**Hand-over note: visit to a building-services contractor**

They fit out and maintain logistics halls, and their crews still work from scaffold towers. They want a battery-electric scissor lift that one person can drive along the hall with the platform up. With their partner firms we see 2,000 a year.

**Work**
- Pipes and lights hang at 10.7 m, so the platform floor must reach at least 8.7 m.
- Two people with tools and material: 280 kg. They must also reach 1.0 m out over racking in front, with 100 kg out there.
- Full height, loaded, within 70 s. Forty full lifts a shift, then an overnight charge (10 h) from an ordinary socket.

**Building**
- Firm, level, coated indoor floors; no tyre marks.
- Some drain channels lie open. A wheel dropping into one with the platform up must not tip the machine.
- It changes floors in a goods lift: car 2,500 mm deep, doorway 1,300 mm wide and 2,100 mm high, limit 2,500 kg, sill 30 mm proud. A few minutes' preparation is acceptable.

**Safety**
- EN 280 for indoor use: guardrails at least 1,100 mm above wherever people stand, and two people pulling sideways with 400 N at the rail must not tip it.
- A burst hose must not drop the platform. Someone on the ground must be able to bring it down without power.
- Mechanics must be able to work under a partly raised platform without trusting the lifting system. They won't grease joints between half-yearly inspections.

**Money and maker**
- Works cost: 9,500 euros at most.
- The maker is a steel fabricator. It has no machine that can take a whole welded frame for milling, and no foundry.

**Design reasoning**

## What 8.7 metres and a goods lift ask for

I size the platform for 320 kg, 113 kg of it on the forward part, to leave margin over 280 and 100 kg. The lift car sets the length, the doorway sets the folded height, and its 2,500 kg limit sets the steelwork.

Sideways, 400 N at a rail 10.7 m up gives 4.3 kNm. Against it stand 2,530 kg × 9.81 × 0.5165 m (half the wheel track) = 12.8 kNm, before floor slope, load standing off centre and deflection take their share.

| Choice | Taken | Alternative at the brief's limits | Why it loses |
|---|---|---|---|
| Scissor levels | Five | Four, using all 2,500 mm of length | At 8.7 m the arms swing 62° and the lower pins stand only 0.93 m apart; five levels leave 1.35 m |
| | | Six | 137 mm more when folded: 2,147 mm, too high for the door |
| Cylinder mounting | Pins on lugs, start at 16° | Pins on the cross beams' axes | 140 kN each, or 278 bar |
| Arm walls | 4, 6 and 8 mm | 8 mm throughout | About 270 kg more: 2,520 kg |
| Forward reach | Sliding deck | Deck fixed 1.0 m longer | About 3.4 m long |
| Channel protection | Guards that drop as the deck rises | Fixed skirts at the same 23 mm | They strike the 30 mm sill |
| Drive | Hydraulic motors on the lift's pump | Electric motor in each rear wheel | Needs its own motor controllers, which add cost |

## Folding five levels into 137 mm each

Arms pinned on their centrelines would run into each other at the joints when folded. I crank both ends by 68.5 mm, so the 125 × 50 mm tubes lie level, 12 mm apart on buffers. End pins stand 2,110 mm apart along the arm. A 55° swing raises each level to 1,807 mm, and the floor to 9,617 mm.

A bent fork on one arm straddles a boss on the next, so each end pin is held on both sides. I estimate 46 kN on the worst pin, still to be tested. In the fork that is 46,000 / (2 × 6 × 20) = 192 MPa bearing pressure, against a yield of 355. Weld fatigue at forty lifts a shift must still be worked out before release. A strap ties each boss to its arm's top wall, in line with the pull.

Dry composite bushes avoid greasing at the arms' joints and in the cylinders' eyes. A flag plate keeps each pin between fork and boss from turning, so wear falls on the bushes.

## Lifting from nearly flat

The start is the hard moment. Lugs hang the lower cylinder's foot below its beam, and both cylinders start at 16°. The deck then rises 12 mm per millimetre of stroke. I estimate 10 kN at deck level, from the load, the deck and half the stack. Each cylinder needs 10 × 12 / 2 = 60 kN, which is 119 bar on an 80 mm bore; the relief valve opens at 138.

The lower cylinder's two long lugs each twist their foot beam with 8.6 kNm, so it is a solid 80 mm bar and the lowest inner arms have 8 mm walls.

Two cylinders over 1,206 mm take 12.1 litres. With 4.5 cm³ a turn, that is 54 s at 3,000 rpm. A normally closed valve on each cylinder holds the oil if a hose bursts. A T-handle at the rear opens both by cable.

For servicing, a 35 mm square prop hangs from the second frame and stands on the first, with the deck at 3.8 m.

## Staying upright on a narrow chassis

Box tubes 180 × 60 × 10 mm make the frame. Two counterweights, about 225 kg together, lie inside it. The batteries and the pump ride low, in trays that swing out.

Between the wheels on each side hangs a hinged guard bar. The folded stack holds it up through a push rod. As the stack rises, a spring lifts the rod, the bar falls 95°, and a hook locks it 23 mm above the floor. A dropped wheel tips the machine about a diagonal that passes 632 mm from the bar's end, so it tilts 23 / 632, or about 2.1°, before the bar lands.

Four 6 V, 225 Ah lead batteries give 5.4 kWh. They are cheap, and their 116 kg is useful ballast. Forty lifts at 3 kW for 54 s take 1.8 kWh.

## Through a 2,100 mm door

With rails up the machine stands 2,406 mm high. The control box and two sliding handrails lift off; then the entry bar, sides and front fold inward, to about 2,010 mm. The sliding deck runs on rollers and locks with a plunger.

## Making 2,000 a year without milling a frame

The arms' pivot holes are drilled or reamed in jigs after welding, so no frame needs a milling machine.

| Pieces | Material | Process | What it asks of the shape |
|---|---|---|---|
| Arms, rails, chassis tubes | S355 | Sawn, drilled in jigs | Stock sections |
| Forks, noses | S355, 6 and 5 mm | Stamped; 40,000 of each a year | Even bends; one shape for both sides |
| Lugs, walls, brackets | S355 or S235 | Laser cut, some bent | Holes smaller than the thickness are drilled |
| Decks, trays | S355 or S235 sheet | Laser cut, bent, welded | Open channels |
| Pins | 42CrMo4 | Turned from quenched and tempered bar, ground, zinc plated | Plain shanks, standard grooves |
| Wheel discs | S235, 6 mm | Pressed | Generous radii |
| Control housing | ASA | Moulded | 3 mm walls, 1.5° draft |
| Deck rollers, slide strip | POM | Turned or sawn | Simple sections |

Cylinders, power unit, valves, wheel motors, batteries, controller, non-marking tyres, bearings, bushes and switches are bought.

## Building from the floor up

1. Weld and paint the chassis, scissor frames, decks and rails.
2. Fit counterweights, steering, motors, wheels, guards and loaded trays.
3. Press in the bushes, then pin the stack level by level with its cylinders and prop.
4. Close the roller tracks and pin on the deck.
5. Add rails, gate, sliding deck and control box.
6. Lay hoses and cables, fill, bleed and test with overload.

## Check against the brief

| Target | Verdict |
|---|---|
| Floor at 8.7 m | Met: 9.62 m |
| 280 kg, 100 kg of it forward | To be tested; sized for 320 and 113 kg by hand sums |
| 1.0 m forward reach | Met: 1.2 m |
| Up in 70 s | To be tested: 54 s if the motor holds 3,000 rpm |
| Forty lifts, 10 h charge | To be tested with driving; 225 Ah / 27 A = 8.3 h at full current |
| Driving with the platform up | To be tested |
| No tyre marks | Met by the tyre specified |
| Open channels | To be tested |
| Lift car, doorway | Met: 2,381 mm long, 1,160 wide, about 2,010 folded; the folding time is to be tested |
| 2,500 kg, 30 mm sill | Mass met: 2,250 kg. 57 mm under the lowest part clears the sill, but climbing it isn't shown: the driven rear wheels need a grip of 106 / 173 = 0.61 at its edge, or else a ramp |
| Rails 1,100 mm | Met by the drawn sizes: 1,123 mm above the main deck's treads and 1,112 above the sliding deck's; upper posts 10 mm shorter would leave 1,102 there, and 2 mm is little for welded rails; to be measured on the built machine |
| Rest of EN 280 | Missed twice: the sliding deck's sides stand 139 mm above its floor, not 150, and must rise 11 mm; the top ladder step is 307 mm below the main floor, not 300 at most, so the steps must move to 400, 689 and 978 mm. Other clauses are still to be checked |
| 400 N sideways | To be tested |
| Burst hose, lowering without power | Provided; to be tested |
| Work under the platform | Prop provided; to be load tested |
| No greasing for half a year | To be tested; all three cylinders are bought with dry bushes in their eyes, at some extra cost, because plain steel eyes would be the most doubtful places |
| 9,500 euros | Not costed; the shared pump, lead batteries and stock tube serve it |

The sliding deck's lock knob sits inside the rails, on the rear end of that deck's left side, 111 mm above its treads; the pin enters holes in the kick plate. On the outside of the kick plate the knob would be awkward to reach, and anyone leaning out for it at full height could fall.

Trade-offs, the last two still open:
- The scissor frames depend on good welding fixtures and on shims picked for each pair.
- The base rollers run on unhardened strips, which may wear; if half a year's lifts on test mark them, they must be made of wear-resistant steel, as S355 hardly hardens.
- The front spindles are welded to their knuckles without a locating pilot, so the fixture alone sets their line; welded samples must be measured, and a pilot added if they stray.

design.py (build123d, millimetres) builds the pieces and their assembly, and ends with product, the parts list, where each made piece names the folder of its shop programs. Its other words: bodies: what moves as one, the first standing still; joins: how the copies of a body hold; joints: a tree, each at 0 in the pose drawn; stops: copies that meet at the end of a range; loops: pins that close a linkage; followers: pushed along until they touch; rolls: how it runs on the floor; springs: their two ends; cables: drawn only; order: each copy with the way it comes from, and how far; show: about six seconds of the product at work; set: formed after fitting; along: threaded on before the wire is fixed; carries: the load of its use; yearly: how many are made in a year; spec: the ratings, loads, sizes and flows of such a product. Part 1 of 5:

FILE: design.py
"""Electric scissor lift, stowed. The front is at -x; the left side, with the hydraulic tray, at -y."""
from math import acos, asin, atan2, cos, degrees, hypot, radians, sin

from build123d import *


# Scissors
LEVELS, LEVEL_H, LIFT = 5, 137, 55  # LIFT: degrees that each arm swings
HALF_SPAN, CRANK = 1055, LEVEL_H / 2  # from the centre pin to an end pin, along and across the arm
ARM_L, ARM_W, ARM_H, ARM_WALL = 1900, 50, 125, 4
RAM_ARM_WALLS, HOT_R = {0: 8, 2: 6, 4: 6}, 1.5  # of the inner frames that the cylinders push on: hot-finished, corners of 1.5 walls
INNER_Y, OUTER_Y = 318, 408
STACK_PAD_D, STACK_PAD_STEM, STACK_PAD_X = 30, 10, 900  # each level rests on the one below when stowed
REACH = HALF_SPAN - ARM_L / 2  # from the tube's end to the pin
FORK_T, FORK_BEND, FORK_SLOPE, FORK_WEB, FORK_LAP, FORK_R = 6, 8, 40, 156, 27, 23
WELD_PLAY = 0.4  # round what is slipped over or through another piece and welded; a fixture sets forks and bosses to 0.5
FORK_W = ARM_W + WELD_PLAY + 2 * FORK_T
NOSE_T, NOSE_BEND, NOSE_W, NOSE_SLOPE, NOSE_OFFSET = 5, 7.5, 48, 45, 18
STRAP_T, STRAP_W, STRAP_LAP = 8, NOSE_W - 2 * NOSE_T - WELD_PLAY / 2, 100  # ties the boss to the arm's top wall, in line with the pin's pull
BOSS_D, BOSS_L = 48, 49
PIN_D, PIN_PLAY, PIN_HOLE, BUSH_OD, BUSH_L, LONG_BUSH_L = 20, 0.05, 20.25, 23, 20, 25
FLAG_T, FLAG_R, FLAG_TIP_R, FLAG_ANGLE, PEG_D, PEG_AT = 5, 18, 12, 55, 8, 30
BUSH_TIGHT, PLUG_TIGHT = 0.05, 0.08  # ribbed plugs, slotted pins and tyre bands come up to 0.5 tight, and are drawn nearly as fitted
CENTRE_D, CENTRE_BUSH_OD, CENTRE_BUSH_L, SLEEVE_D, SLEEVE_L = 30, 34, 30, 50, 72
WASHER_D, WASHER_T, SHIM_T = 72, 6, 1.5  # the shim is picked to suit each pair of frames
CENTRE_GRIP, CENTRE_HEAD, SINK_D, SINK_DEEP = 2 * (SLEEVE_L + 1 + WASHER_T), 10, 12, 2  # the head has a drilled sink
STRUT_D, STRUT_AT = 45, (38, 30)  # cross tube of the outer frames, from the fork's pin
BRACE_D, BRACE_X, SPREADER, SPREADER_X = 70, 890, 80, 855  # cross tubes of the inner frames
VENT, DRILL_PLAY = 4, 0.25  # in closed tubes, and round what is welded through a drilled wall
GUIDE_X, LOOP_T, LOOP_OUT, LOOP = 620, 5, 33, (42, 46)  # hose guides on the right inner arms: place, thickness, opening
INNER_GAP = 2 * INNER_Y - ARM_W
ROLLER_D, ROLLER_W = 47.5, 25
ROLLER_GRIP = FORK_W + ROLLER_W + 1
CLIPS = {20: (19, 1.2, 2.6, 4, 2, 3.6), 30: (28.6, 1.5, 3.5, 5, 2, 4.2)}  # DIN 471: groove, thickness, back, lugs, holes, gap
CLIP_PLAY = 0.8  # outlasts the width of a welded fork

# Service prop. Unpinned, it hangs plumb from the second inner frame, and the stack is lowered until its saddle sits on the first: 19 kN, deck at 3.8 m
PROP, PROP_WALL, PROP_L, PROP_TAIL, PROP_Y, PROP_LUG, PROPPED = 35, 3, 990, 22, -225, 70, 14  # PROPPED: degrees that the arms then stand at
PROP_X, PROP_CLAMP_X, SADDLE_L = BRACE_X - PROP_LUG, 570, 50
PROP_SWING = 180 - degrees(asin((BRACE_D + PROP) / 2 / PROP_LUG))

# Lift cylinders. Their feet hang on long lugs, so that they start at 16 degrees: 60 kN each (120 bar) lifts the rated load
# off the pads, with 46 kN on the worst end pin. 12 litres of oil raise the deck in about 55 s
RAM_BORE, RAM_OD, RAM_ROD, RAM_PIN, RAM_EYE, RAM_EYE_W, RAM_NECK = 80, 95, 56, 40, 70, 120, 40
RAM_BASE, RAM_PISTON, RAM_GLAND, RAM_SPARE = 36, 64, 70, 5  # RAM_SPARE: of the stroke, when the stack is on its pads
BEAM_D, BEAM_WALL, FOOT_BEAM_X, HEAD_BEAM_X = 80, 12, -BRACE_X, 870
RAM_LUG_T, LUG_RING_R, HEAD_LUG, HEAD_ANGLES = 20, 60, 115, (236, 168)  # of the heads' pins, from their beams
RAM_RUN, RAM_RISE = 1422, 126  # from foot to head, less the two levels between them
RAM_GRIP = RAM_EYE_W + 1 + 2 * RAM_LUG_T
KEEPER_T, KEEPER_PLAY, KEEPER_IN, KEEPER_BOLTS = 6, 0.3, 12, ((32, -16), (32, 16))  # the keeper's edge and bolts, from the pin's axis
COS, SIN = cos(radians(LIFT)), sin(radians(LIFT))
RAISED_H, RAISED_X = 2 * (HALF_SPAN * SIN + CRANK * COS), HALF_SPAN - 2 * (HALF_SPAN * COS - CRANK * SIN)  # of one level; of the front pins
RAM_STOWED = hypot(RAM_RUN, 2 * LEVEL_H + RAM_RISE)
RAM_STROKE = hypot(RAM_RUN * COS + RAM_RISE * SIN, 2 * RAISED_H - RAM_RUN * SIN + RAM_RISE * COS) - RAM_STOWED

# Chassis
FRAME_X, FRAME_Y, FRAME_Z = 1090, 540, 460  # ends, sides and underside
FRAME_W, FRAME_H, FRAME_WALL, MID_TUBE_X = 180, 60, 10, 240
FRAME_TOP, FRAME_IN = FRAME_Z + FRAME_H, FRAME_Y - FRAME_W
RUNWAY_W, RUNWAY_T, RUNWAY_Y, RUNWAY_L = 25, 5, 455.5, 1100  # lifts the rollers, so that the forks clear the frame by 6
BASE_PIN_Z = FRAME_TOP + RUNWAY_T + BOSS_D / 2
TOP_PIN_Z = BASE_PIN_Z + LEVELS * LEVEL_H
BUMPER_D, BUMPER_H, FRONT_BUMPER_X, REAR_BUMPER_X = 50, 35, -935, 915
TRACK_T, TRACK_W, TRACK_H, TRACK_Y, TRACK_FROM, TRACK_TO = 5, 51, 59, 494, -1000, 306  # 1.5 clear above the roller
COVER_T, COVER_L, COVER_OUT, COVER_SCREW_Y, COVER_SCREWS = 6, 85, 10, 482, (-28, 28)
COVER_X, COVER_Z, COVER_W = TRACK_FROM - COVER_L / 2, FRAME_TOP + TRACK_H - TRACK_T, TRACK_W + COVER_OUT
EYE_T, EYE_L, EYE_W, EYE_OUT, FRONT_EYE_Y, REAR_EYE_Y = 20, 125, 150, 95, 470, 425
PLATE_T, FRONT_WALL_X, REAR_WALL_X, TAIL_X, TAIL_T, MOTOR_WALL_Y = 12, -643, 645, 1050, 5, 400  # inner faces
WALL_BOTTOM, WING_Y, WING_T = 85, 560, 6
NOTCH_Y, NOTCH_Z = 200, 330  # in the front wall, for the lower cylinder's foot
HOSE_HOLE, HOSE_Z, LOOM_HOLE, LOOM_Y, LOOM_Z = 80, 230, 120, 150, 340  # with grommets, in the front and rear walls
WEIGHT_T, WEIGHT_W, WEIGHT_Y, WEIGHT_FROM, WEIGHT_TO, WEIGHT_BARS, BAR_T = 60, 230, 235, -900, 140, (-500, 50), 20  # one on each side of the cylinder
LADDER_W, LADDER_T, LADDER_X, STEP_W, STEPS_Z = 400, 5, 1150, 80, (400, 680, 960)
SWITCH_HOLE, SWITCH_L, SWITCH_Z = 22.3, 44, 380  # 22 mm panel switches
SWITCHES_Y, LOWERING_PULL = (260, 310, 360, -300, -245, -360), 25  # stop, key, two selectors, beacon, emergency lowering

# Wheels and steering
TYRE_D, TYRE_W, RIM_D, RIM_W, RIM_T, GROOVE_PITCH = 406, 127, 305, 120, 5, 27
AXLE_Z, FRONT_X, REAR_X, WHEEL_Y = TYRE_D / 2, -919, 870, 516.5
HUB_Y, HUB_D, HUB_L, HUB_NOSE_D, HUB_NOSE_L = 478, 108, 74, 76, 8
DISC_T, DISC_AT, DISC_RISE, DISC_BOSS_R, DISC_LIP, DISC_BEND = 6, 44, 8, 76, 30, 12
DISC_BORE = HUB_D + 0.4
BEARING_D, BEARING_OD, BEARING_W, BEARINGS_AT = 30, 62, 17.25, (10, 60)  # 30206, backs of the cones in the hub
SEAL_D, SEAL_W = 40, 7
BAND_T, COTTER, COTTER_AT = 4, 4, BEARINGS_AT[1] + 22  # the tyre's steel band; the split pin through spindle and castle nut
SHAFT_D, TAPER, KEY_W, KEY_H, KEY_L, MOTOR_PCD, MOTOR_SPIGOT = 35, 1 / 10, 10, 8, 50, 160, 110  # the nut draws the hub on the taper
KEY_FLOOR = SHAFT_D / 2 - 6
KEYWAY = KEY_FLOOR + KEY_H + 0.3
KINGPIN_Y, KNUCKLE, KNUCKLE_H, THRUST_T = 440, 60, 93.5, 2.5
AXLE_LUG_T, LOWER_LUG_Z, UPPER_LUG_Z = 25, 118, 240  # undersides
KNUCKLE_Z = UPPER_LUG_Z - THRUST_T - KNUCKLE_H
KINGPIN_GRIP = UPPER_LUG_Z + AXLE_LUG_T - LOWER_LUG_Z
AXLE_X, AXLE_POST, AXLE_Y, AXLE_SHOULDER_Y = -967, 80, 298, 363
AXLE_WEB_Z, AXLE_WEB_HOLES = 305, ((-795, 325), (-765, 345), (-695, 345), (-685, 325))
STEER_ARM, STEER_IN, STEER_T, STEER_Z, STEER_EYE_W, STEER_EYE_R = 147, 31, 20, 195, 25, 28
STEER_X, STEER_Y = FRONT_X + STEER_ARM, KINGPIN_Y - STEER_IN
STEER_CLOSED, STEER_STROKE, STEER_GAP, STEER_FOOT_X, STEER_FOOT_Y = 375, 200, 0.5, -840, 66  # 48 degrees of lock on the inner wheel
STEER_OUT = hypot(STEER_X - STEER_FOOT_X, STEER_Y + STEER_FOOT_Y) - STEER_CLOSED  # of the rod, going straight
STEER_EYE_Z, TIE_Z = STEER_Z + STEER_T + STEER_GAP + STEER_EYE_W / 2, STEER_Z - STEER_GAP - STEER_EYE_W / 2
ANCHOR_Z, ANCHOR_TAB, TAB_AT = STEER_EYE_Z + STEER_EYE_W / 2 + STEER_GAP, 60, 18
SHORT_GRIP, TIE_W, TIE_EYE = STEER_T + STEER_EYE_W + 3, 26, 46  # with a washer; tie rod
LONG_GRIP = SHORT_GRIP + STEER_GAP + STEER_EYE_W

# Trays
TRAY_FROM, TRAY_TO, TRAY_Z, TRAY_W, TRAY_H, TRAY_LIP, TRAY_T, TRAY_END_T = -563, 585, 128, 310, 314, 60, 5, 6
TRAY_FLOOR, TRAY_Y = TRAY_Z + TRAY_T, FRAME_Y - TRAY_W / 2
SPINE_W, SPINE_H, TRAY_END_H = 30, 60, 240  # a closed tube along the lip keeps the tray from twisting, and the batteries from sliding
LOAD_Y = TRAY_Y + SPINE_W / 2
HINGE_X, HINGE_T, HINGE_HOLE, HINGES_Z, TRAY_SWING = 612, 20, 20.1, (140, 358), 90  # tray hinges
HINGE_Y, HINGE_GRIP = FRAME_Y - (REAR_WALL_X - HINGE_X), 2 * HINGE_T + THRUST_T
LATCH_Y, LATCH_Z, LATCH_T, LATCH_SCREWS, STRIKER_D, STRIKER_AT = 500, 415, 16, (-35, 12), 12, (45, -10)
BATTERY, BATTERY_POST, BATTERY_PITCH, DIVIDER_X = (180, 260, 275), (55, 95), 183, -160  # GC2
HOLD_W, HOLD_Y, HOLD_LEG, HOLD_BOLT = 32, LOAD_Y - 35, 45, 31  # the batteries' hold-down, between their filler caps
HOLD_FROM, HOLD_TO, HOLD_Z = DIVIDER_X - TRAY_END_T / 2 - COVER_T, TRAY_TO + COVER_T, TRAY_FLOOR + BATTERY[2] - 25 + COVER_T
UNITS = {"Power unit": (-150, (-300, -60)), "Valve block": (400, (0,)), "Controller": (-465, (0,)), "Charger": (-270, (0,))}  # x, and the feet from there
UNIT_FOOT, UNIT_PITCH = 15, 232  # bolted from above, so that nothing hangs under a tray
ISOLATOR_X, ISOLATOR_Z, ISOLATOR_D, ISOLATOR_PITCH = -400, 350, 44, 70  # in the battery tray's outer wall

# Pothole guards. The push rod's end holds the lever's pin down, and the guard up. As the rod rises the guard falls against its stop,
# and the hooked foot slides up behind the pin: a load on the lowered bar then only presses the foot sideways in its guide
GUARD_Y, GUARD_Z, GUARD_T, GUARD_W, GUARD_FROM, GUARD_TO, GUARD_SWING = 445, 113, 12, 90, -531, 504, 95
EAR_T, EAR_R, GUARD_NECK, LEVER = 20, 16, 60, 45
DOWEL_D, DOWEL_L, LEVER_PIN_L, DOWEL_SEAT, DOWEL_HOLE = 16, 32, 35, 15.98, 16.3  # pivots and lever pin
FRONT_EAR_X, REAR_EAR_X = FRONT_WALL_X + 1, REAR_WALL_X - 1
LEVER_IN, LEVER_DOWN = LEVER * cos(radians(GUARD_SWING / 2)), LEVER * sin(radians(GUARD_SWING / 2))
FOOT_T, FOOT_IN, FOOT_TOP, JAW_R, DWELL = 12, 75, 155, 4, 6  # the foot's back, from the guard's pivot; how far its jaw passes the pin's middle
PUSH_D, GUIDE_T, JAW_LIFT = 16, 12, DOWEL_D / 2 + JAW_R + DWELL
PUSH_X, PUSH_STROKE = REAR_EAR_X - EAR_T - 1 - PUSH_D / 2, 2 * LEVER_DOWN + JAW_LIFT
SPRING_D, SPRING_WIRE, SPRING_L = 25, 2.5, 110
PUSH_Z, PUSH_TOP = GUARD_Z - LEVER_DOWN + DOWEL_D / 2, FRAME_TOP + BUMPER_H - 13  # a bolt and jam nut in the rod's top set the guard's height
GUIDE_Z = FOOT_TOP + PUSH_STROKE
SENSE_Y, SENSE_Z, SENSE_L = GUARD_Y - FOOT_IN + 8, GUIDE_Z - DWELL, REAR_WALL_X + PLATE_T - PUSH_X - FOOT_T / 2 - 2  # a switch sees the foot only once it locks
SEAT_Z, SEAT_T, SEAT_PIN = GUIDE_Z + GUIDE_T + SPRING_L, 3, 5
SEAT_PIN_Z = SEAT_Z + SEAT_T + SEAT_PIN / 2

# Sensors. From the cylinders' pressure and the arms' angle the controller works out the load, and stops the lift at 110 %. With the deck up
# it drives at a crawl, and only when level with both guards locked; on the way down it sounds the alarm and pauses before the arms close
ANGLE_X, ANGLE_PITCH, ANGLE_FOOT, VALVE_AT = 450, 70, 8, (RAM_OD / 2 + 20, 0, RAM_NECK + RAM_BASE + 30)

# Deck and extension
DECK_FROM, DECK_TO, DECK_Y, DECK_TUBE_W, DECK_TUBE_H, SHEET_T = -1105, 1110, 550, 50, 90, 3
DECK_Z = TOP_PIN_Z + 30  # underside of the floor
FLOOR_Z, DECK_TUBE_Y, DECK_IN = DECK_Z + SHEET_T, DECK_Y - DECK_TUBE_W / 2, DECK_Y - DECK_TUBE_W
NOSE_BAR, RIB_W, RIB_H, RIB_WALL, RIB_X = (20, 60), 60, 30, 5, 550
SLIDEWAY_Y, SLIDEWAY_W, SLIDEWAY_H, SLIDEWAY_T = 251, 39, 62, 6  # 2.5 clear under the roller
DECK_AXLE = INNER_Y + BOSS_L / 2 - SLIDEWAY_Y - SLIDEWAY_T - 2
SLIDEWAY_TO = RAISED_X + SLIDEWAY_H / 2
KICK_H, KICK_Y, STRIP, STRIP_X, STRIP_SCREWS = 150, 545, (40, 800, 5), -1070, (-360, 0, 360)  # slide strip
STRIP_HOLE, STRIP_SINK = 4.5, 10
DECK_ROLLER_D, DECK_ROLLER_X, CHEEK_T, BUTTON_UP = 44, -1128, 6, 57
EXT_TRAVEL, EXT_X, EXT_TO, EXT_Y, EXT_Z = 1200, -1173, 250, 495, 1193  # EXT_Z: underside of its tubes
EXT_TUBE_W, EXT_TUBE_H, EXT_TUBE_TO, TAIL_L, TAIL_PIN = 40, 60, 800, 28, 10
EXT_T, TAIL_SEAT = 4, TAIL_PIN - 0.02
EXT_FLOOR_Z, DECK_ROLLER_Z = FLOOR_Z + STRIP[2] + 2, EXT_Z - DECK_ROLLER_D / 2  # it rides on the rollers; the strip only backs the loaded floor
TAIL_ROLLER_Z = DECK_Z - SHEET_T - 0.5 - DECK_ROLLER_D / 2
TOE_Y, TOE_FROM, TOE_TO, TOE_LIP = 554, 1174, 1438, 22
LOCK_X, LOCK_Z, LOCK_PULL, STOP_D, STOP_Z, GLIDE_Y = 220, 1390, 10, 25, 1330, 450  # the lock rides on the extension, its knob inside the rails
LOCK_HOLE, LOCK_CLEAR = 13, 3  # the pulled pin clears the kick plate by at least this
FLOOR_GLAND, TROUGH_Y, LEAD_CLIPS_X, LEAD_Z = (900, 478), KICK_Y - 14, (200, -500), 1360  # the control lead loops between kick plate and extension
TREAD, FLOOR_TREADS, EXT_TREADS = (150, 810, 1), range(-875, 876, 250), range(-1000, 126, 225)

# Rails. For transport the control box and the handrails are unpinned and lifted off; the entry bar, the sides and the front then fold in, in that order, to 2010 overall
RAIL, RAIL_WALL, RAIL_Y, MID_Z, TOP_Z = 32, 2, 530, 1811, 2375  # centre lines
POSTS_X, GATE_POST_Y, ENTRY_Y, EXT_POST_Y = (-1084, 428, 1064), 345, 355, 453
FRONT_POST_X, REAR_POST_X, EXT_POST_X = POSTS_X[0], POSTS_X[2], EXT_X + RAIL / 2
SOCKET, SOCKET_WALL, SOCKET_H, SOCKET_BOLT_Z = 40, 3.5, 200, 1393
STOPS_X = (FRONT_POST_X - SOCKET / 2 - STOP_D / 2, FRONT_POST_X + SOCKET / 2 + STOP_D / 2 + EXT_TRAVEL)
FOLD_T, PIN_BORE, PIN_TIP = 4, 8.2, 8  # for the 8 mm detent pins and the pivot bolts' plain shanks
FOLD_W = RAIL + 2 * FOLD_T + 1
PROP_CLAMP_W = INNER_GAP / 2 + PROP_Y + PROP / 2 + 1 + FOLD_T
ENTRY_FOLD_Z, FOLD_Z, EXT_FOLD_Z = 1850, 1895, 1950
FOLD_TAIL, FOLD_PIN, FOLD_WINDOW, FOLD_TOP = 16, (20.2, 38), 18, 48  # from the pivot: the post's end, the release pin, the window in the web, the bracket's top
HANDRAIL_W, HANDRAIL_H, HANDRAIL_TO, HANDRAIL_OFF = 42, 53, 283, 70
PLUGS = (*[(x, 45) for x in (-1081, -690, -295, 98)], (270, 20))  # along, and down from the handrail's top
HANDRAIL_Z, HANDRAIL_FROM = TOP_Z + RAIL / 2 + 1 + SHEET_T, EXT_X + RAIL + 0.5
STUB_L, STUB_PIN_X, STUB_Z, PIN_PULL = 30, EXT_X + RAIL + 17, HANDRAIL_Z - SHEET_T - RAIL / 2, 60  # stub in the handrail's end
HANDRAIL_HOLES = (STUB_PIN_X, STUB_Z), (HANDRAIL_TO - 16, TOP_Z - RAIL / 2 - 5)  # the rear pin runs under the side's top rail, and keeps the handrail on it
EXT_RAIL_Y, RETAINER_X, RETAINER_SCREWS = RAIL_Y - RAIL - 4, EXT_TO - 30, (-14, 14)
RETAINER_Z = MID_Z + RAIL / 2 + 1.6  # on washers, clear of the side rail
GATE_Y, GATE_BOTTOM, GATE_HINGES_Z, LEAF_H, LEAF_SCREWS = 303, 1306, (1540, 1735), 80, (-25, 25)
GATE_PIVOT = (REAR_POST_X - RAIL / 2 - 11, -(GATE_Y + GATE_POST_Y) / 2)
GATE_STOP, GATE_STOP_Z, GATE_BOLT, GATE_PULL = (110, 50), MID_Z - 14, 12, 20  # it opens inward only; the latch's bolt reaches so far behind the post
GATE_REACH = (GATE_Y + GATE_STOP[0] / 2 - GATE_PIVOT[1], 11 - CHEEK_T)  # the stop's far corner, from the pivot
GATE_SWING = 90 + degrees(asin((RAIL_Y - RAIL / 2 + GATE_PIVOT[1]) / hypot(*GATE_REACH)) + atan2(*GATE_REACH[::-1]))
PAD_D, PAD_L = 62, 630
BOOK_Y, BOOK_Z, BOOK_PITCH = -327, 1662, (175, 150)
BOOK_PLATE_SCREWS = ((-205, MID_Z), (-456, MID_Z), (-RAIL_Y, 1620), (-RAIL_Y, 1523))
CONNECTOR_X, CONNECTOR_Z, CONNECTOR_PITCH = -1043, 1575, 100

# Control box, from the middle of its base's underside
BOX_AT, BOX_L, BOX_W, BOX_R, BOX_WALL, BOX_DRAFT = (-904, 394, 2019), 290, 136, 20, 3, 1.5
BOX_RIM, BOX_SLOPE, HOOD_LAP, HOOD_GAP, HOOD_BLEND, PANEL_T = 135, 11, 20, 0.3, 8, 2
HOOD_SIDE = ((-160, 60), (-154, 215, 40), (-126, 300, 30), (-42, 328, 50), (55, 272, 150), (156, 172, 40), (160, 60))
HOOD_SLOT, HOOD_SLOT_AT, HOOD_MOUTH = (110, 38), (14, 230, -34), (215, 104)
DIMPLE_ROWS, DIMPLE_PITCH, CLOSE_ROW = range(136, 281, 24), 36, 184  # staggered; in one row they stand three times as close
BOX_SCREWS_X, BOX_SCREW_HOLE, GLAND_X = (-90, 90), 6, -108
BOX_BOLTS, SHELF, BRACKET_T, BRACKET_BEND, BRACKET_H = [(x, y) for x in (-50, 50) for y in (-45, 45)], (150, 145), 6, 10, 85
CLAMP_PIN_Z, BOX_OFF = BOX_AT[2] + BRACKET_H - 20, 600  # unpinned, the box and its bracket come off the post, up and rearward
BOX_FLOOR_HOLES = [(GLAND_X, 0, 20.5), (120, 0, 4), *[(x, y, 6.6) for x, y in BOX_BOLTS]]  # gland, drain and bolts
PANEL_HOLES = ((105, -25), (105, 25), (-45, 0), (50, 0))  # emergency stop, lift/drive selector, joystick, horn
LID_SEAL, LID_UP = 3, 2  # the lid's foam seal, and what it is squeezed to

SIDES = (-1, 1)
UP, DOWN, FORE, AFT = (0, 0, 1), (0, 0, -1), (-1, 0, 0), (1, 0, 0)

SIDEWAYS, ENDWAYS, FLIP = Rot(90, 0, 0), Plane.YZ.location, Rot(180, 0, 0)  # stand a piece's z along y, along x, or downward
ON_BASE = (Align.CENTER, Align.CENTER, Align.MIN)


# ---------------------------------------------------------------- shapes that many pieces share
def polar(length, angle):
    return length * cos(radians(angle)), length * sin(radians(angle))


def outline(*corners):
    """A face through corners (x, y) or (x, y, radius)."""
    with BuildSketch() as face:
        Polygon(*[c[:2] for c in corners], align=None)
        for x, y, radius in (c for c in corners if len(c) == 3):
            fillet(face.vertices().sort_by_distance((x, y, 0))[0], radius)
    return face.sketch


def mirrored(*corners):
    """An outline that is symmetric about y, from the corners of its right half."""
    return outline(*corners, *[(-c[0], *c[1:]) for c in reversed(corners)])


def tangent(point, radius, side):
    """Where a line from the point touches a circle about the origin."""
    return polar(radius, degrees(atan2(point[1], point[0]) + side * acos(radius / hypot(*point[:2]))))


def lug(radius, *root):
    """A round end about the origin that runs out to the root's corners, given anticlockwise."""
    with BuildSketch() as face:
        add(outline(tangent(root[0], radius, -1), *root, tangent(root[-1], radius, 1)))
        Circle(radius)
    return face.sketch


def channel(width, thick, radius, left, right=0):
    """Section of bent sheet: the web's outside on y = 0, its legs toward +y."""
    w, outer = width / 2, radius + thick
    end = [(w, 0, outer), (w, right), (w - thick, right), (w - thick, thick, radius)] if right else [(w, 0), (w, thick)]
    return outline((-w, left), (-w, 0, outer), *end, (thick - w, thick, radius), (thick - w, left))


def drill(plane, holes, depth=None):
    """Holes (x, y, diameter) square to a plane: right through, or so deep behind it."""
    with BuildSketch(plane) as circles:
        for x, y, d in holes:
            with Locations((x, y)):
                Circle(d / 2)
    extrude(circles.sketch, amount=-(depth or 3000), both=not depth, mode=Mode.SUBTRACT)


def plate(thick, face, holes=()):
    """Flat, and centred on z = 0."""
    with BuildPart() as part:
        extrude(face, amount=thick / 2, dir=UP, both=True)
        if holes:
            drill(Plane.XY, holes)
    return part.part


def oblong(w, h, radius=0):
    with BuildSketch() as face:
        RectangleRounded(w, h, radius) if radius else Rectangle(w, h)
    return face.sketch


def tube(w, h, wall, length, holes=(), corner=2):
    """Hollow section along z, centred; h = 0 is round. Holes (x, z, diameter, depth) go in from +y."""
    with BuildPart() as part:
        with BuildSketch():
            if h:
                RectangleRounded(w, h, corner * wall)
                RectangleRounded(w - 2 * wall, h - 2 * wall, (corner - 1) * wall, mode=Mode.SUBTRACT)
            else:
                Circle(w / 2)
                Circle(w / 2 - wall, mode=Mode.SUBTRACT)
        extrude(amount=length / 2, both=True)
        for x, z, d, depth in holes:
            drill(Plane.ZX.offset((h or w) / 2), [(z, x, d)], depth)
    return part.part


def rail(length, *holes):
    """Rail tube with holes (z, diameter) through both walls, or through one for tapping screws."""
    return tube(RAIL, RAIL, RAIL_WALL, length, [(0, z, d, RAIL if d > 6 else 2 * RAIL_WALL) for z, d in holes])


def turned(*corners):
    """Revolved about z, from corners (radius, z)."""
    with BuildPart() as part:
        with BuildSketch(Plane.XZ):
            add(outline(*corners))
        revolve(axis=Axis.Z)
    return part.part


def ring(outside, bore, length, edge=0):
    """A sleeve or washer standing on z = 0."""
    with BuildPart() as part:
        Cylinder(outside / 2, length, align=ON_BASE)
        if edge:
            chamfer(part.edges().filter_by(GeomType.CIRCLE), edge)
        drill(Plane.XY, [(0, 0, bore)])
    return part.part


def groove(d, r, top):
    """Corners of a circlip's groove in a shaft of radius r, going up to its upper wall."""
    floor, width = CLIPS[d][0] / 2, CLIPS[d][1] + 0.1
    return (r, top - width), (floor, top - width), (floor, top), (r, top)


def pin(d, grip, head, head_d=0, length=0):
    """Headed pin: the head's underside on z = 0, a circlip's groove just past the grip."""
    r, rim, length = (d - PIN_PLAY) / 2, (head_d or 1.5 * d) / 2, length or grip + 2 + d / 4
    shoulder = [(r, 0), (rim, 0)] if rim > r else []
    return turned((0, -length), (r - 1.5, -length), (r, 1.5 - length), *groove(d, r, -grip - CLIP_PLAY), *shoulder, (rim, head - 1), (rim - 1, head), (0, head))


# ---------------------------------------------------------------- scissors
def make_arm():
    """Its nose is at +z and its top at -x."""
    with BuildPart() as arm:
        add(tube(ARM_H, ARM_W, ARM_WALL, ARM_L, [(0, 0, SLEEVE_D + DRILL_PLAY, ARM_W)]))
        for s in SIDES:
            drill(Plane.YZ.offset(s * (ARM_H / 2 - ARM_WALL) + 2 * ARM_WALL), [(0, s * STACK_PAD_X, STACK_PAD_STEM)], 4 * ARM_WALL)
    return arm.part


def make_ram_arm(k):
    """Of inner frame k, with holes for the beams that its cylinders push on; the lowest carries the angle sensor."""
    beams = [(0, -beam.X, BEAM_D + DRILL_PLAY, ARM_W) for beam in BEAMS if beam.Z == level_z(k)]
    sensor = [(0, s * ANGLE_PITCH / 2 - ANGLE_X, 6, 2 * RAM_ARM_WALLS[k]) for s in SIDES if k == 0]
    return tube(ARM_H, ARM_W, RAM_ARM_WALLS[k], ARM_L, [(0, 0, SLEEVE_D + DRILL_PLAY, ARM_W), *beams, *sensor], HOT_R)


def make_fork():
    """Lower end of an arm, about its pin: a bent channel that laps the tube and straddles the boss below."""
    along, out = Vector(*polar(1, FORK_SLOPE)), Vector(*polar(1, FORK_SLOPE + 90))
    back = FORK_R + FORK_BEND + FORK_T
    web = [tuple(along * u + out * n)[:2] for u, n in ((FORK_WEB, FORK_R), (FORK_WEB, back), (0, back), (0, FORK_R))]
    heel = (REACH - 11, 0)
    with BuildPart() as fork:
        with BuildSketch(Plane((out.X * back, 0, out.Y * back), (0, 1, 0), (-along.X, 0, -along.Y))):
            add(channel(FORK_W, FORK_T, FORK_BEND, ARM_H + back, ARM_H + back))
        extrude(amount=2 * FORK_WEB, both=True)
        with BuildSketch(Plane.XZ):
            add(outline(tangent(heel, FORK_R, -1), heel, (REACH + FORK_LAP, 8), (REACH + FORK_LAP, web[0][1], 22), *web))
            Circle(FORK_R)
        extrude(amount=FORK_W, both=True, mode=Mode.INTERSECT)
        drill(Plane.XZ, [(0, 0, PIN_HOLE), (*polar(PEG_AT, FLAG_ANGLE), PEG_D + 0.5)])
    return fork.part


def make_nose():
    """Upper end of an arm, about its pin: a bent channel between the tube's end and the boss."""
    along, out = Vector(*polar(1, NOSE_SLOPE)), Vector(*polar(1, NOSE_SLOPE - 90))
    flat = NOSE_OFFSET - NOSE_T - NOSE_BEND
    root, tip = -(REACH + out.X * flat) / along.X, -((BOSS_D / 2) ** 2 - flat ** 2) ** 0.5
    web = [tuple(along * u + out * n)[:2] for u, n in ((root, flat), (root, NOSE_OFFSET), (tip, NOSE_OFFSET), (tip, flat))]
    with BuildPart() as nose:
        with BuildSketch(Plane((out.X * NOSE_OFFSET, 0, out.Y * NOSE_OFFSET), (0, 1, 0), (along.X, 0, along.Y))):
            add(channel(NOSE_W, NOSE_T, NOSE_BEND, ARM_H, ARM_H))
        extrude(amount=2 * ARM_H, both=True)
        with BuildSketch(Plane.XZ):
            add(outline(*web, (0, 0), polar(BOSS_D / 2, 140), (-REACH, ARM_H / 2 - CRANK - ARM_WALL)))
            Circle(BOSS_D / 2, mode=Mode.SUBTRACT)
        extrude(amount=NOSE_W, both=True, mode=Mode.INTERSECT)
    return nose.part


def make_nose_strap():
    """From the boss, between the nose's flanges, onto the tube; its tail tapers, to ease the weld's end."""
    w, tail = STRAP_W / 2, -REACH - STRAP_LAP
    return plate(STRAP_T, outline((-BOSS_D / 2, -w), (-BOSS_D / 2, w), (-REACH - 20, w, 40), (tail, 10, 6), (tail, -10, 6), (-REACH - 20, -w, 40)))


def make_hose_guide():
    """x inward from the arm's face."""
    w, h = LOOP[0] / 2 + 8, LOOP[1] / 2 + 8
    with BuildSketch() as face:
        add(outline((0, -h), (LOOP_OUT + w, -h, 20), (LOOP_OUT + w, h, 20), (0, h)))
        with Locations((LOOP_OUT, 0)):
            RectangleRounded(*LOOP, 12, mode=Mode.SUBTRACT)
    return plate(LOOP_T, face.sketch)


def make_boss():
    return ring(BOSS_D, BUSH_OD, BOSS_L, 1)


def make_sleeve():
    return ring(SLEEVE_D, CENTRE_BUSH_OD, SLEEVE_L, 1)


def make_strut():
    return tube(STRUT_D, 0, 4, 2 * OUTER_Y - FORK_W)


def make_brace():
    return tube(BRACE_D, 0, 4, INNER_GAP, [(0, 0, VENT, 8)])


def make_spreader():
    return tube(SPREADER, SPREADER, 5, INNER_GAP, [(0, 0, VENT, 8)])


def make_head_beam():
    return tube(BEAM_D, 0, BEAM_WALL, 2 * INNER_Y + ARM_W)


def make_foot_beam():
    """Solid, for the 8.6 kNm that each long lug puts on it."""
    with BuildPart() as beam:
        Cylinder(BEAM_D / 2, 2 * INNER_Y + ARM_W)
    return beam.part


def link(length, first, second):
    """Two round ends, of these radii, joined along x."""
    lean = degrees(acos((first - second) / length))
    (x0, y0), (x1, y1) = polar(first, lean), polar(second, lean)
    with BuildSketch() as face:
        add(outline((x0, -y0), (length + x1, -y1), (length + x1, y1), (x0, y0)))
        Circle(first)
        with Locations((length, 0)):
            Circle(second)
    return face.sketch


def make_ram_lug(length):
    """From a cylinder's pin to its beam."""
    return plate(RAM_LUG_T, link(length, RAM_PIN, LUG_RING_R), [(0, 0, RAM_PIN + 0.25), (length, 0, BEAM_D + WELD_PLAY), *[(x, y, 8) for x, y in KEEPER_BOLTS]])


def make_end_pin():
    """Headless: the flag is welded on above z = 0."""
    return pin(PIN_D, FORK_W, FLAG_T + 3, PIN_D - PIN_PLAY)


def make_flag():
    return plate(FLAG_T, link(PEG_AT, FLAG_R, FLAG_TIP_R), [(0, 0, PIN_HOLE), (PEG_AT, 0, PEG_D)])


def make_centre_pin():
    with BuildPart() as part:
        add(pin(CENTRE_D, CENTRE_GRIP, CENTRE_HEAD))
        with Locations((0, 0, CENTRE_HEAD)):
            add(turned((0, 0), (SINK_D / 2, 0), (SINK_D / 2, -SINK_DEEP), (0, -SINK_DEEP - 0.3 * SINK_D)), mode=Mode.SUBTRACT)
    return part.part


def make_centre_washer():
    return ring(WASHER_D, CENTRE_D + 0.5, WASHER_T)


def make_ram_pin():
    """The lug's face is at z = 0; the keeper's slot holds it against turning and sliding."""
    r, low, top = (RAM_PIN - PIN_PLAY) / 2, -RAM_GRIP - 4, KEEPER_T + 10
    with BuildPart() as part:
        add(turned((0, low), (r - 2, low), (r, low + 2), (r, top - 2), (r - 2, top), (0, top)))
        with Locations((KEEPER_IN - KEEPER_PLAY, 0, KEEPER_T / 2)):
            Box(RAM_PIN, RAM_PIN, KEEPER_T + 2 * KEEPER_PLAY, align=(Align.MIN, Align.CENTER, Align.CENTER), mode=Mode.SUBTRACT)
    return part.part


def make_keeper():
    return plate(KEEPER_T, outline((KEEPER_IN, -28, 3), (44, -28, 3), (44, 28, 3), (KEEPER_IN, 28, 3)), [(x, y, 9) for x, y in KEEPER_BOLTS])


def make_base_pin():
    return pin(PIN_D, ROLLER_GRIP, 4)


def make_track_roller():
    return ring(ROLLER_D, BUSH_OD, ROLLER_W, 1)


def make_fork_spacer():
    return tube(30, 0, 4, BOSS_L)


def make_deck_pin():
    """Runs on past its circlip as the roller's axle."""
    return pin(PIN_D, BOSS_L, 4, length=DECK_AXLE)


def make_prop():
    """Along z, its pivot at the origin; the foot is mitred to the slope of the propped arms."""
    with BuildPart() as prop:
        with Locations((0, 0, PROP_TAIL - PROP_L)):
            add(tube(PROP, PROP, PROP_WALL, 2 * PROP_L, [(0, PROP_L - PROP_TAIL, PIN_HOLE, PROP), (0, PROP_L - PROP_TAIL + PROP_CLAMP_X - PROP_X, PIN_BORE, PROP)]))
        split(bisect_by=Plane((0, 0, -PROP_L), z_dir=slant(90 - PROPPED)))
    return prop.part


def make_prop_lug():
    return plate(FORK_T, link(PROP_LUG, 24, BRACE_D / 2 + 12), [(0, 0, PIN_HOLE), (PROP_LUG, 0, BRACE_D + WELD_PLAY)])


def make_prop_saddle():
    return plate(SADDLE_L, channel(SPREADER + 6 + 2 * FORK_T, FORK_T, FORK_BEND, 45, 45))


def make_prop_clamp():
    """Reaches from the arm over the stowed prop; y down from its top, the pinned ear at +x."""
    with BuildPart() as clamp:
        extrude(channel(PROP_CLAMP_W, FOLD_T, FOLD_T, 45, 45), amount=20, both=True)
        drill(Plane.YZ.offset(PROP_CLAMP_W / 2), [(FOLD_T + PROP / 2, 0, PIN_BORE)], FOLD_T)
    return clamp.part


# ---------------------------------------------------------------- chassis
def make_side_tube(side):
    x = side * (OUTER_Y - FRAME_Y + FRAME_W / 2)
    return tube(FRAME_W, FRAME_H, FRAME_WALL, 2 * FRAME_X, [(x, PUSH_X, PUSH_D + 0.5, FRAME_H), (x, REAR_BUMPER_X, 10, 2 * FRAME_WALL)], HOT_R)


def make_front_tube():
    x = FRONT_BUMPER_X + FRAME_X - FRAME_W / 2
    return tube(FRAME_W, FRAME_H, FRAME_WALL, 2 * FRAME_IN, [(x, s * INNER_Y, 10, 2 * FRAME_WALL) for s in SIDES], HOT_R)


def make_cross_tube():
    return tube(FRAME_W, FRAME_H, FRAME_WALL, 2 * FRAME_IN, [(0, 0, 6, 2 * FRAME_WALL)], HOT_R)


def make_tie_down():
    with BuildSketch() as face:
        add(mirrored((EYE_W / 2, 0, 5), (EYE_W / 2, EYE_L, 50)))
        with Locations((0, EYE_L - 55)):
            RectangleRounded(EYE_W - 60, 60, 28, mode=Mode.SUBTRACT)
    return plate(EYE_T, face.sketch)


def make_track():
    """Angle that keeps a roller down; y down from its top, z along the chassis."""
    return plate(TRACK_TO - TRACK_FROM, channel(TRACK_W, TRACK_T, TRACK_T, TRACK_H))


def make_runway():
    return plate(RUNWAY_L, oblong(RUNWAY_W, RUNWAY_T))


def make_boss_pad():
    return plate(BOSS_L - 5, oblong(40, RUNWAY_T))


def make_track_block():
    with BuildPart() as block:
        Box(80, 15, TRACK_H - TRACK_T)
        for d, depth in ((6, 14), (5, 18)):  # M6, and its tap drill
            drill(Plane.XY.offset((TRACK_H - TRACK_T) / 2), [(x, 0, d) for x in COVER_SCREWS], depth)
    return block.part


def make_track_cover():
    """Closes the gap through which the roller is lowered in."""
    with BuildPart() as cover:
        extrude(channel(COVER_W, COVER_T, FORK_BEND, TRACK_H), amount=COVER_L / 2 - 0.5, both=True)
        drill(Plane.ZX, [(z, TRACK_Y + COVER_OUT - COVER_SCREW_Y - COVER_W / 2, 6.6) for z in COVER_SCREWS])
    return cover.part


def make_axle_plate():
    with BuildSketch() as face:
        bottom = LOWER_LUG_Z + AXLE_LUG_T
        add(mirrored((AXLE_SHOULDER_Y, bottom), (AXLE_SHOULDER_Y, UPPER_LUG_Z), (AXLE_Y, UPPER_LUG_Z), (AXLE_Y, FRAME_Z)))
        with Locations((STEER_FOOT_Y + TAB_AT, ANCHOR_Z + STEER_T / 2)):
            Rectangle(ANCHOR_TAB + 0.4, STEER_T + 0.4, mode=Mode.SUBTRACT)
    return plate(PLATE_T, face.sketch)


def make_axle_post():
    return tube(AXLE_POST, AXLE_POST, 6, FRAME_Z - LOWER_LUG_Z)


def make_axle_lug():
    root, front = AXLE_Y - KINGPIN_Y, AXLE_X - PLATE_T - 6 - FRONT_X
    return plate(AXLE_LUG_T, lug(33, (front, -60), (front, root), (AXLE_X + AXLE_POST - FRONT_X, root)), [(0, 0, PIN_HOLE)])


def make_axle_web():
    front, rear = AXLE_X + AXLE_POST, FRONT_WALL_X - PLATE_T
    return plate(PLATE_T, outline((front, AXLE_WEB_Z), (rear, AXLE_WEB_Z), (rear, FRAME_Z), (front, FRAME_Z)), [(x, z, 13) for x, z in AXLE_WEB_HOLES])


def make_steering_anchor():
    """Its tab passes through the axle plate."""
    root, tab = AXLE_X - STEER_FOOT_X, (TAB_AT + ANCHOR_TAB / 2, TAB_AT - ANCHOR_TAB / 2)
    end = root - 2 * PLATE_T
    return plate(STEER_T, lug(STEER_EYE_R, (root, 100), (root, tab[0]), (end, tab[0]), (end, tab[1]), (root, tab[1]), (root, -STEER_EYE_R)), [(0, 0, PIN_HOLE)])


def make_front_wall():
    side = mirrored((400, TRAY_Z, 20), (400, WALL_BOTTOM, 10), (WING_Y, WALL_BOTTOM, 15), (WING_Y, 236, 15), (496, 274, 15), (496, FRAME_Z), (NOTCH_Y, FRAME_Z), (NOTCH_Y, NOTCH_Z, 20))
    striker = (LATCH_Y - STRIKER_AT[0], LATCH_Z + STRIKER_AT[1], STRIKER_D + 0.2)
    return plate(PLATE_T, side, [(0, HOSE_Z, HOSE_HOLE), *[(s * y, z, d) for s in SIDES for y, z, d in ((GUARD_Y, GUARD_Z, DOWEL_HOLE), striker)]])


def make_wing():
    """Doubles the wall round the guard's pivot."""
    y0, y1 = GUARD_Y - 35, WING_Y - 8
    return plate(WING_T, outline((y0, WALL_BOTTOM + 6, 10), (y1, WALL_BOTTOM + 6, 10), (y1, 200, 30), (y0, 200, 10)), [(GUARD_Y, GUARD_Z, DOWEL_HOLE + 1)])


def make_rear_wall():
    side = mirrored((400, TRAY_Z - 18), (420, WALL_BOTTOM, 10), (480, WALL_BOTTOM, 10), (FRAME_Y, 150, 10), (FRAME_Y, FRAME_Z))
    return plate(PLATE_T, side, [(s * y, z, d) for s in SIDES for y, z, d in ((GUARD_Y, GUARD_Z, DOWEL_HOLE), (LOOM_Y, LOOM_Z, LOOM_HOLE), (SENSE_Y, SENSE_Z, 12))])


def make_motor_wall():
    bolts = [(REAR_X + x, AXLE_Z + z, 13.5) for x, z in (polar(MOTOR_PCD / 2, a) for a in range(45, 360, 90))]
    front = REAR_WALL_X + PLATE_T
    return plate(PLATE_T, outline((front, 110), (TAIL_X, 110), (TAIL_X, FRAME_Z), (front, FRAME_Z)), [(REAR_X, AXLE_Z, MOTOR_SPIGOT + 0.5), *bolts])


def make_tail_plate():
    y = MOTOR_WALL_Y + PLATE_T
    return plate(TAIL_T, mirrored((y, 110), (y, FRAME_Z)), [(y, SWITCH_Z, SWITCH_HOLE) for y in SWITCHES_Y])

def make_weight_bar():
    """About the weight's bolt; y runs out under the side tube."""
    return plate(BAR_T, mirrored((40, -WEIGHT_W / 3), (40, FRAME_IN + 60 - WEIGHT_Y)), [(0, 0, 12)])


def make_counterweight():
    face = outline(*[(x, s * WEIGHT_W / 2, 30) for x, s in ((WEIGHT_FROM, -1), (WEIGHT_TO, -1), (WEIGHT_TO, 1), (WEIGHT_FROM, 1))])
    return plate(WEIGHT_T, face, [(x, 0, 13.5) for x in WEIGHT_BARS])


def make_ladder_stile():
    x0, x1, root, top = LADDER_X - STEP_W / 2, LADDER_X + STEP_W / 2, TAIL_X + TAIL_T, STEPS_Z[-1] + 8
    return plate(LADDER_T, outline((root, 200), (x1 + 6, 340, 30), (x1 + 6, top, 8), (x0 - 6, top, 8), (x0 - 6, 440, 10), (root, 440)))


def make_ladder_step():
    length = LADDER_W - LADDER_T
    with BuildPart() as step:
        extrude(channel(STEP_W, SHEET_T, SHEET_T, 30, 30), amount=length / 2, both=True)
        drill(Plane.ZX, [(z, x, 12) for z in range(-160, 161, 40) for x in (-12, 12)])
    return step.part


# ---------------------------------------------------------------- wheels and steering
def make_rim():
    return ring(RIM_D, RIM_D - 2 * RIM_T, RIM_W, 1)


def disc_faces(bore, lip):
    """The inboard and the outboard face of the wheel's pressed disc, as corners (radius, z)."""
    r, t, z = RIM_D / 2 - RIM_T, DISC_T, DISC_AT
    slope, shift = DISC_RISE / sin(radians(30)) * cos(radians(30)), t * sin(radians(15)) / cos(radians(15))
    inboard = [(bore, z + DISC_RISE), (DISC_BOSS_R, z + DISC_RISE, DISC_BEND), (DISC_BOSS_R + slope, z, DISC_BEND + t), (r, z, DISC_BEND + t), (r, z + lip)]
    outboard = [(bore, z + DISC_RISE + t), (DISC_BOSS_R + shift, z + DISC_RISE + t, DISC_BEND + t), (DISC_BOSS_R + slope + shift, z + t, DISC_BEND),
                (r - t, z + t, DISC_BEND), (r - t, z + lip)]
    return inboard, outboard


def make_wheel_disc():
    inboard, outboard = disc_faces(DISC_BORE / 2, DISC_LIP)
    return turned(*inboard, *reversed(outboard))


def hub_outside():
    r, nose, step = HUB_D / 2, HUB_NOSE_D / 2, HUB_L - HUB_NOSE_L
    return (r - 1, 0), (r, 1), (r, step - 1), (r - 1, step), (nose, step), (nose, HUB_L - 1), (nose - 1, HUB_L)


def make_front_hub():
    seat, (a, b) = BEARING_OD / 2 - 0.01, (BEARINGS_AT[0] + BEARING_W, BEARINGS_AT[1] - BEARING_W)
    return turned(*hub_outside(), (seat, HUB_L), (seat, b), (seat - 4, b), (seat - 4, a), (seat, a), (seat, 0))


def taper_at(z):
    return (SHAFT_D - TAPER * z) / 2


def make_rear_hub():
    with BuildPart() as hub:
        add(turned(*hub_outside(), (25, HUB_L), (25, BEARINGS_AT[1]), (taper_at(BEARINGS_AT[1]), BEARINGS_AT[1]), (taper_at(0), 0)))
        Box(KEYWAY, KEY_W, HUB_L, align=(Align.MIN, Align.CENTER, Align.MIN), mode=Mode.SUBTRACT)  # keyway
    return hub.part


def stub_end():
    """The M20 x 1.5 end of a spindle or motor shaft, measured from the hub's inner face."""
    z = BEARINGS_AT[1] - 1
    return (10, z), (10, z + 29.5), (8.5, z + 31), (0, z + 31)


def make_spindle():
    root, r = KINGPIN_Y + KNUCKLE / 2 - HUB_Y, BEARING_D / 2 - 0.005
    with BuildPart() as spindle:
        add(turned((0, root), (SEAL_D / 2, root), (SEAL_D / 2, BEARINGS_AT[0] - 2.5), (SEAL_D / 2 - 1, BEARINGS_AT[0]), (r, BEARINGS_AT[0]),
                   (r, BEARINGS_AT[1] - 2), (r - 1, BEARINGS_AT[1] - 1), *stub_end()))
        drill(Plane.YZ, [(0, COTTER_AT, COTTER)])
    return spindle.part


def make_knuckle():
    with BuildPart() as block:
        Box(KNUCKLE, KNUCKLE, KNUCKLE_H, align=ON_BASE)
        drill(Plane.XY, [(0, 0, BUSH_OD)])
    return block.part


def make_steering_arm():
    root = KNUCKLE / 2 - STEER_ARM
    return plate(STEER_T, lug(STEER_EYE_R, (root, STEER_IN + KNUCKLE / 2), (root, STEER_IN - KNUCKLE / 2)), [(0, 0, PIN_HOLE)])


def make_kingpin():
    return pin(PIN_D, KINGPIN_GRIP, 4)


def make_short_pin():
    return pin(PIN_D, SHORT_GRIP, 4)


def make_long_pin():
    return pin(PIN_D, LONG_GRIP, 4)


def make_tie_rod():
    with BuildSketch() as face:
        Rectangle(TIE_W, 2 * STEER_Y)
        with Locations(*[(0, s * STEER_Y) for s in SIDES]):
            Circle(TIE_EYE / 2)
        fillet([v for v in face.vertices() if abs(abs(v.X) - TIE_W / 2) < 0.1], 20)
    return plate(STEER_EYE_W, face.sketch, [(0, s * STEER_Y, BUSH_OD) for s in SIDES])


# ---------------------------------------------------------------- trays and pothole guards
def make_tray(side):
    """x across from its middle, y up from its underside, z along the chassis."""
    units = list(UNITS.values())[:2] if side < 0 else list(UNITS.values())[2:]
    with BuildPart() as tray:
        with BuildSketch(Plane.XY.offset(TRAY_FROM)):
            add(channel(TRAY_W, TRAY_T, TRAY_T, *(TRAY_H, TRAY_LIP)[::-side]))
        extrude(amount=TRAY_TO - TRAY_FROM)
        drill(Plane.ZX, [(x + foot, (side * SPINE_W + s * UNIT_PITCH) / 2, 8) for x, feet in units for foot in feet for s in SIDES])
        if side < 0:
            drill(Plane.ZY, [(330, 257, 9), (430, 257, 9), (430, 229, 9)])
            with BuildSketch(Plane.ZY):
                add(outline((420, 155, 6), (475, 175, 40), (500, 202, 6), (420, 202, 6)))  # hand hole over the valves
            extrude(amount=TRAY_W, both=True, mode=Mode.SUBTRACT)
        else:
            drill(Plane.ZY, [(ISOLATOR_X + k * ISOLATOR_PITCH / 2, ISOLATOR_Z - TRAY_Z, 6 if k else ISOLATOR_D + 1) for k in (-1, 0, 1)])
    return tray.part


def make_tray_end():
    """x outward from the tray's middle; low on the inside, to pass under the striker, and notched over the spine."""
    w, top = TRAY_W / 2 - TRAY_T, TRAY_H - TRAY_T
    x, y = SPINE_W + WELD_PLAY / 4 - w, SPINE_H + WELD_PLAY / 4
    face = outline((x, 0), (w, 0, TRAY_T), (w, top), (w - 72, top, 5), (w - 72, TRAY_END_H, 15), (-w, TRAY_END_H, 30), (-w, y), (x, y, 2 * SHEET_T))
    return plate(TRAY_END_T, face, [(HOLD_Y - TRAY_Y, HOLD_Z - HOLD_BOLT - TRAY_FLOOR, 8), *[(LATCH_Y + 10 - TRAY_Y, LATCH_Z + z - TRAY_FLOOR, 9) for z in LATCH_SCREWS]])


def make_tray_spine():
    return tube(SPINE_W, SPINE_H, SHEET_T, TRAY_TO - TRAY_FROM)


def make_hold_down():
    """Lies on the batteries, its legs down over the tray's end and divider; y down from its top."""
    with BuildPart() as bar:
        extrude(channel(HOLD_TO - HOLD_FROM, COVER_T, FORK_BEND, HOLD_LEG, HOLD_LEG), amount=HOLD_W / 2, both=True)
        drill(Plane.YZ, [(HOLD_BOLT, 0, 9)])
    return bar.part


def hinge_lug(length):
    return plate(HINGE_T, outline((-20, -20, 19), (length, -20), (length, 20), (-20, 20, 19)), [(0, 0, HINGE_HOLE)])


def make_tray_lug():
    return hinge_lug(HINGE_X - TRAY_TO)


def make_wall_lug():
    return hinge_lug(REAR_WALL_X - HINGE_X)


def make_hinge_pin():
    return pin(PIN_D, HINGE_GRIP, 4)


def make_striker():
    length, r = TRAY_FROM - 5 - FRONT_WALL_X + PLATE_T, STRIKER_D / 2
    return turned((0, 0), (r, 0), (r, length - 1), (r - 1, length), (0, length))


def make_guard_bar():
    """y outward from the hinge line; its heel is cut back at the pivots."""
    x0, x1, heel, cut = FRONT_EAR_X + EAR_T, REAR_EAR_X - EAR_T, -5, DOWEL_D / 2 + 2
    return plate(GUARD_T, outline((x0, cut), (x0 + 25, cut, 10), (x0 + 40, heel), (x1 - 40, heel), (x1 - 25, cut, 10), (x1, cut), (x1, GUARD_NECK),
                                  (GUARD_TO + 12, GUARD_NECK, 10), (GUARD_TO, GUARD_W, 10), (GUARD_FROM, GUARD_W, 10), (GUARD_FROM - 12, GUARD_NECK, 10), (x0, GUARD_NECK)))


def make_guard_ear():
    return plate(EAR_T, lug(EAR_R, (GUARD_NECK, -12), (GUARD_NECK, 12)), [(0, 0, DOWEL_SEAT)])


def make_guard_lever():
    with BuildSketch() as face:
        add(lug(EAR_R, (GUARD_NECK, -12), (GUARD_NECK, 12)))
        with Locations((-LEVER_IN / 2, -LEVER_DOWN / 2)):
            SlotCenterToCenter(LEVER, 2 * EAR_R, rotation=GUARD_SWING / 2)
    return plate(EAR_T, face.sketch, [(0, 0, DOWEL_SEAT), (-LEVER_IN, -LEVER_DOWN, DOWEL_SEAT)])


def make_push_rod():
    length, r = PUSH_TOP - PUSH_Z, PUSH_D / 2
    with BuildPart() as rod:
        add(turned((0, 0), (r - 0.5, 0), (r, 0.5), (r, length - 0.5), (r - 0.5, length), (0, length)))
        drill(Plane.XZ, [(0, SEAT_PIN_Z - PUSH_Z, SEAT_PIN)])
        for d, depth in ((8, 18), (6.75, 23)):  # M8, and its tap drill
            drill(Plane.XY.offset(length), [(0, 0, d)], depth)
    return rod.part


def make_push_foot():
    """A hook on the rod's inner side; about the guard's pivot, x outward."""
    rod, top, r = OUTER_Y - GUARD_Y - PUSH_D / 2, FOOT_TOP - GUARD_Z, DOWEL_HOLE / 2
    jaw, throat, roof, floor, low = -LEVER_IN - r, -LEVER - r - 1, r + 2 - LEVER_DOWN, -r - LEVER_DOWN, -LEVER_DOWN - JAW_LIFT - 5
    return plate(FOOT_T, outline((rod, top), (-FOOT_IN, top, 3), (-FOOT_IN, low, 3), (jaw, low, 2), (jaw, floor, JAW_R), (throat, floor, r), (throat, roof, r), (rod, roof)))


def make_foot_guide():
    """A bridge on the rear wall: its slot backs the foot, its tooth stops the pin; x outward from the guard's pivot, y from the wall."""
    back, lip, stop = -FOOT_IN - 0.3, 12 - FOOT_IN, DOWEL_D / 2 - LEVER_IN
    near, far_side = REAR_WALL_X - PUSH_X - FOOT_T / 2 - 0.5, REAR_WALL_X - PUSH_X + PUSH_D / 2 + 1
    return plate(GUIDE_T, outline((back - 20, 0), (lip, 0), (lip, near), (back, near), (back, far_side), (stop, far_side), (stop, near), (2, near, 2), (2, 0),
                                  (22, 0), (22, far_side + 14, 15), (back - 20, far_side + 14, 15)))
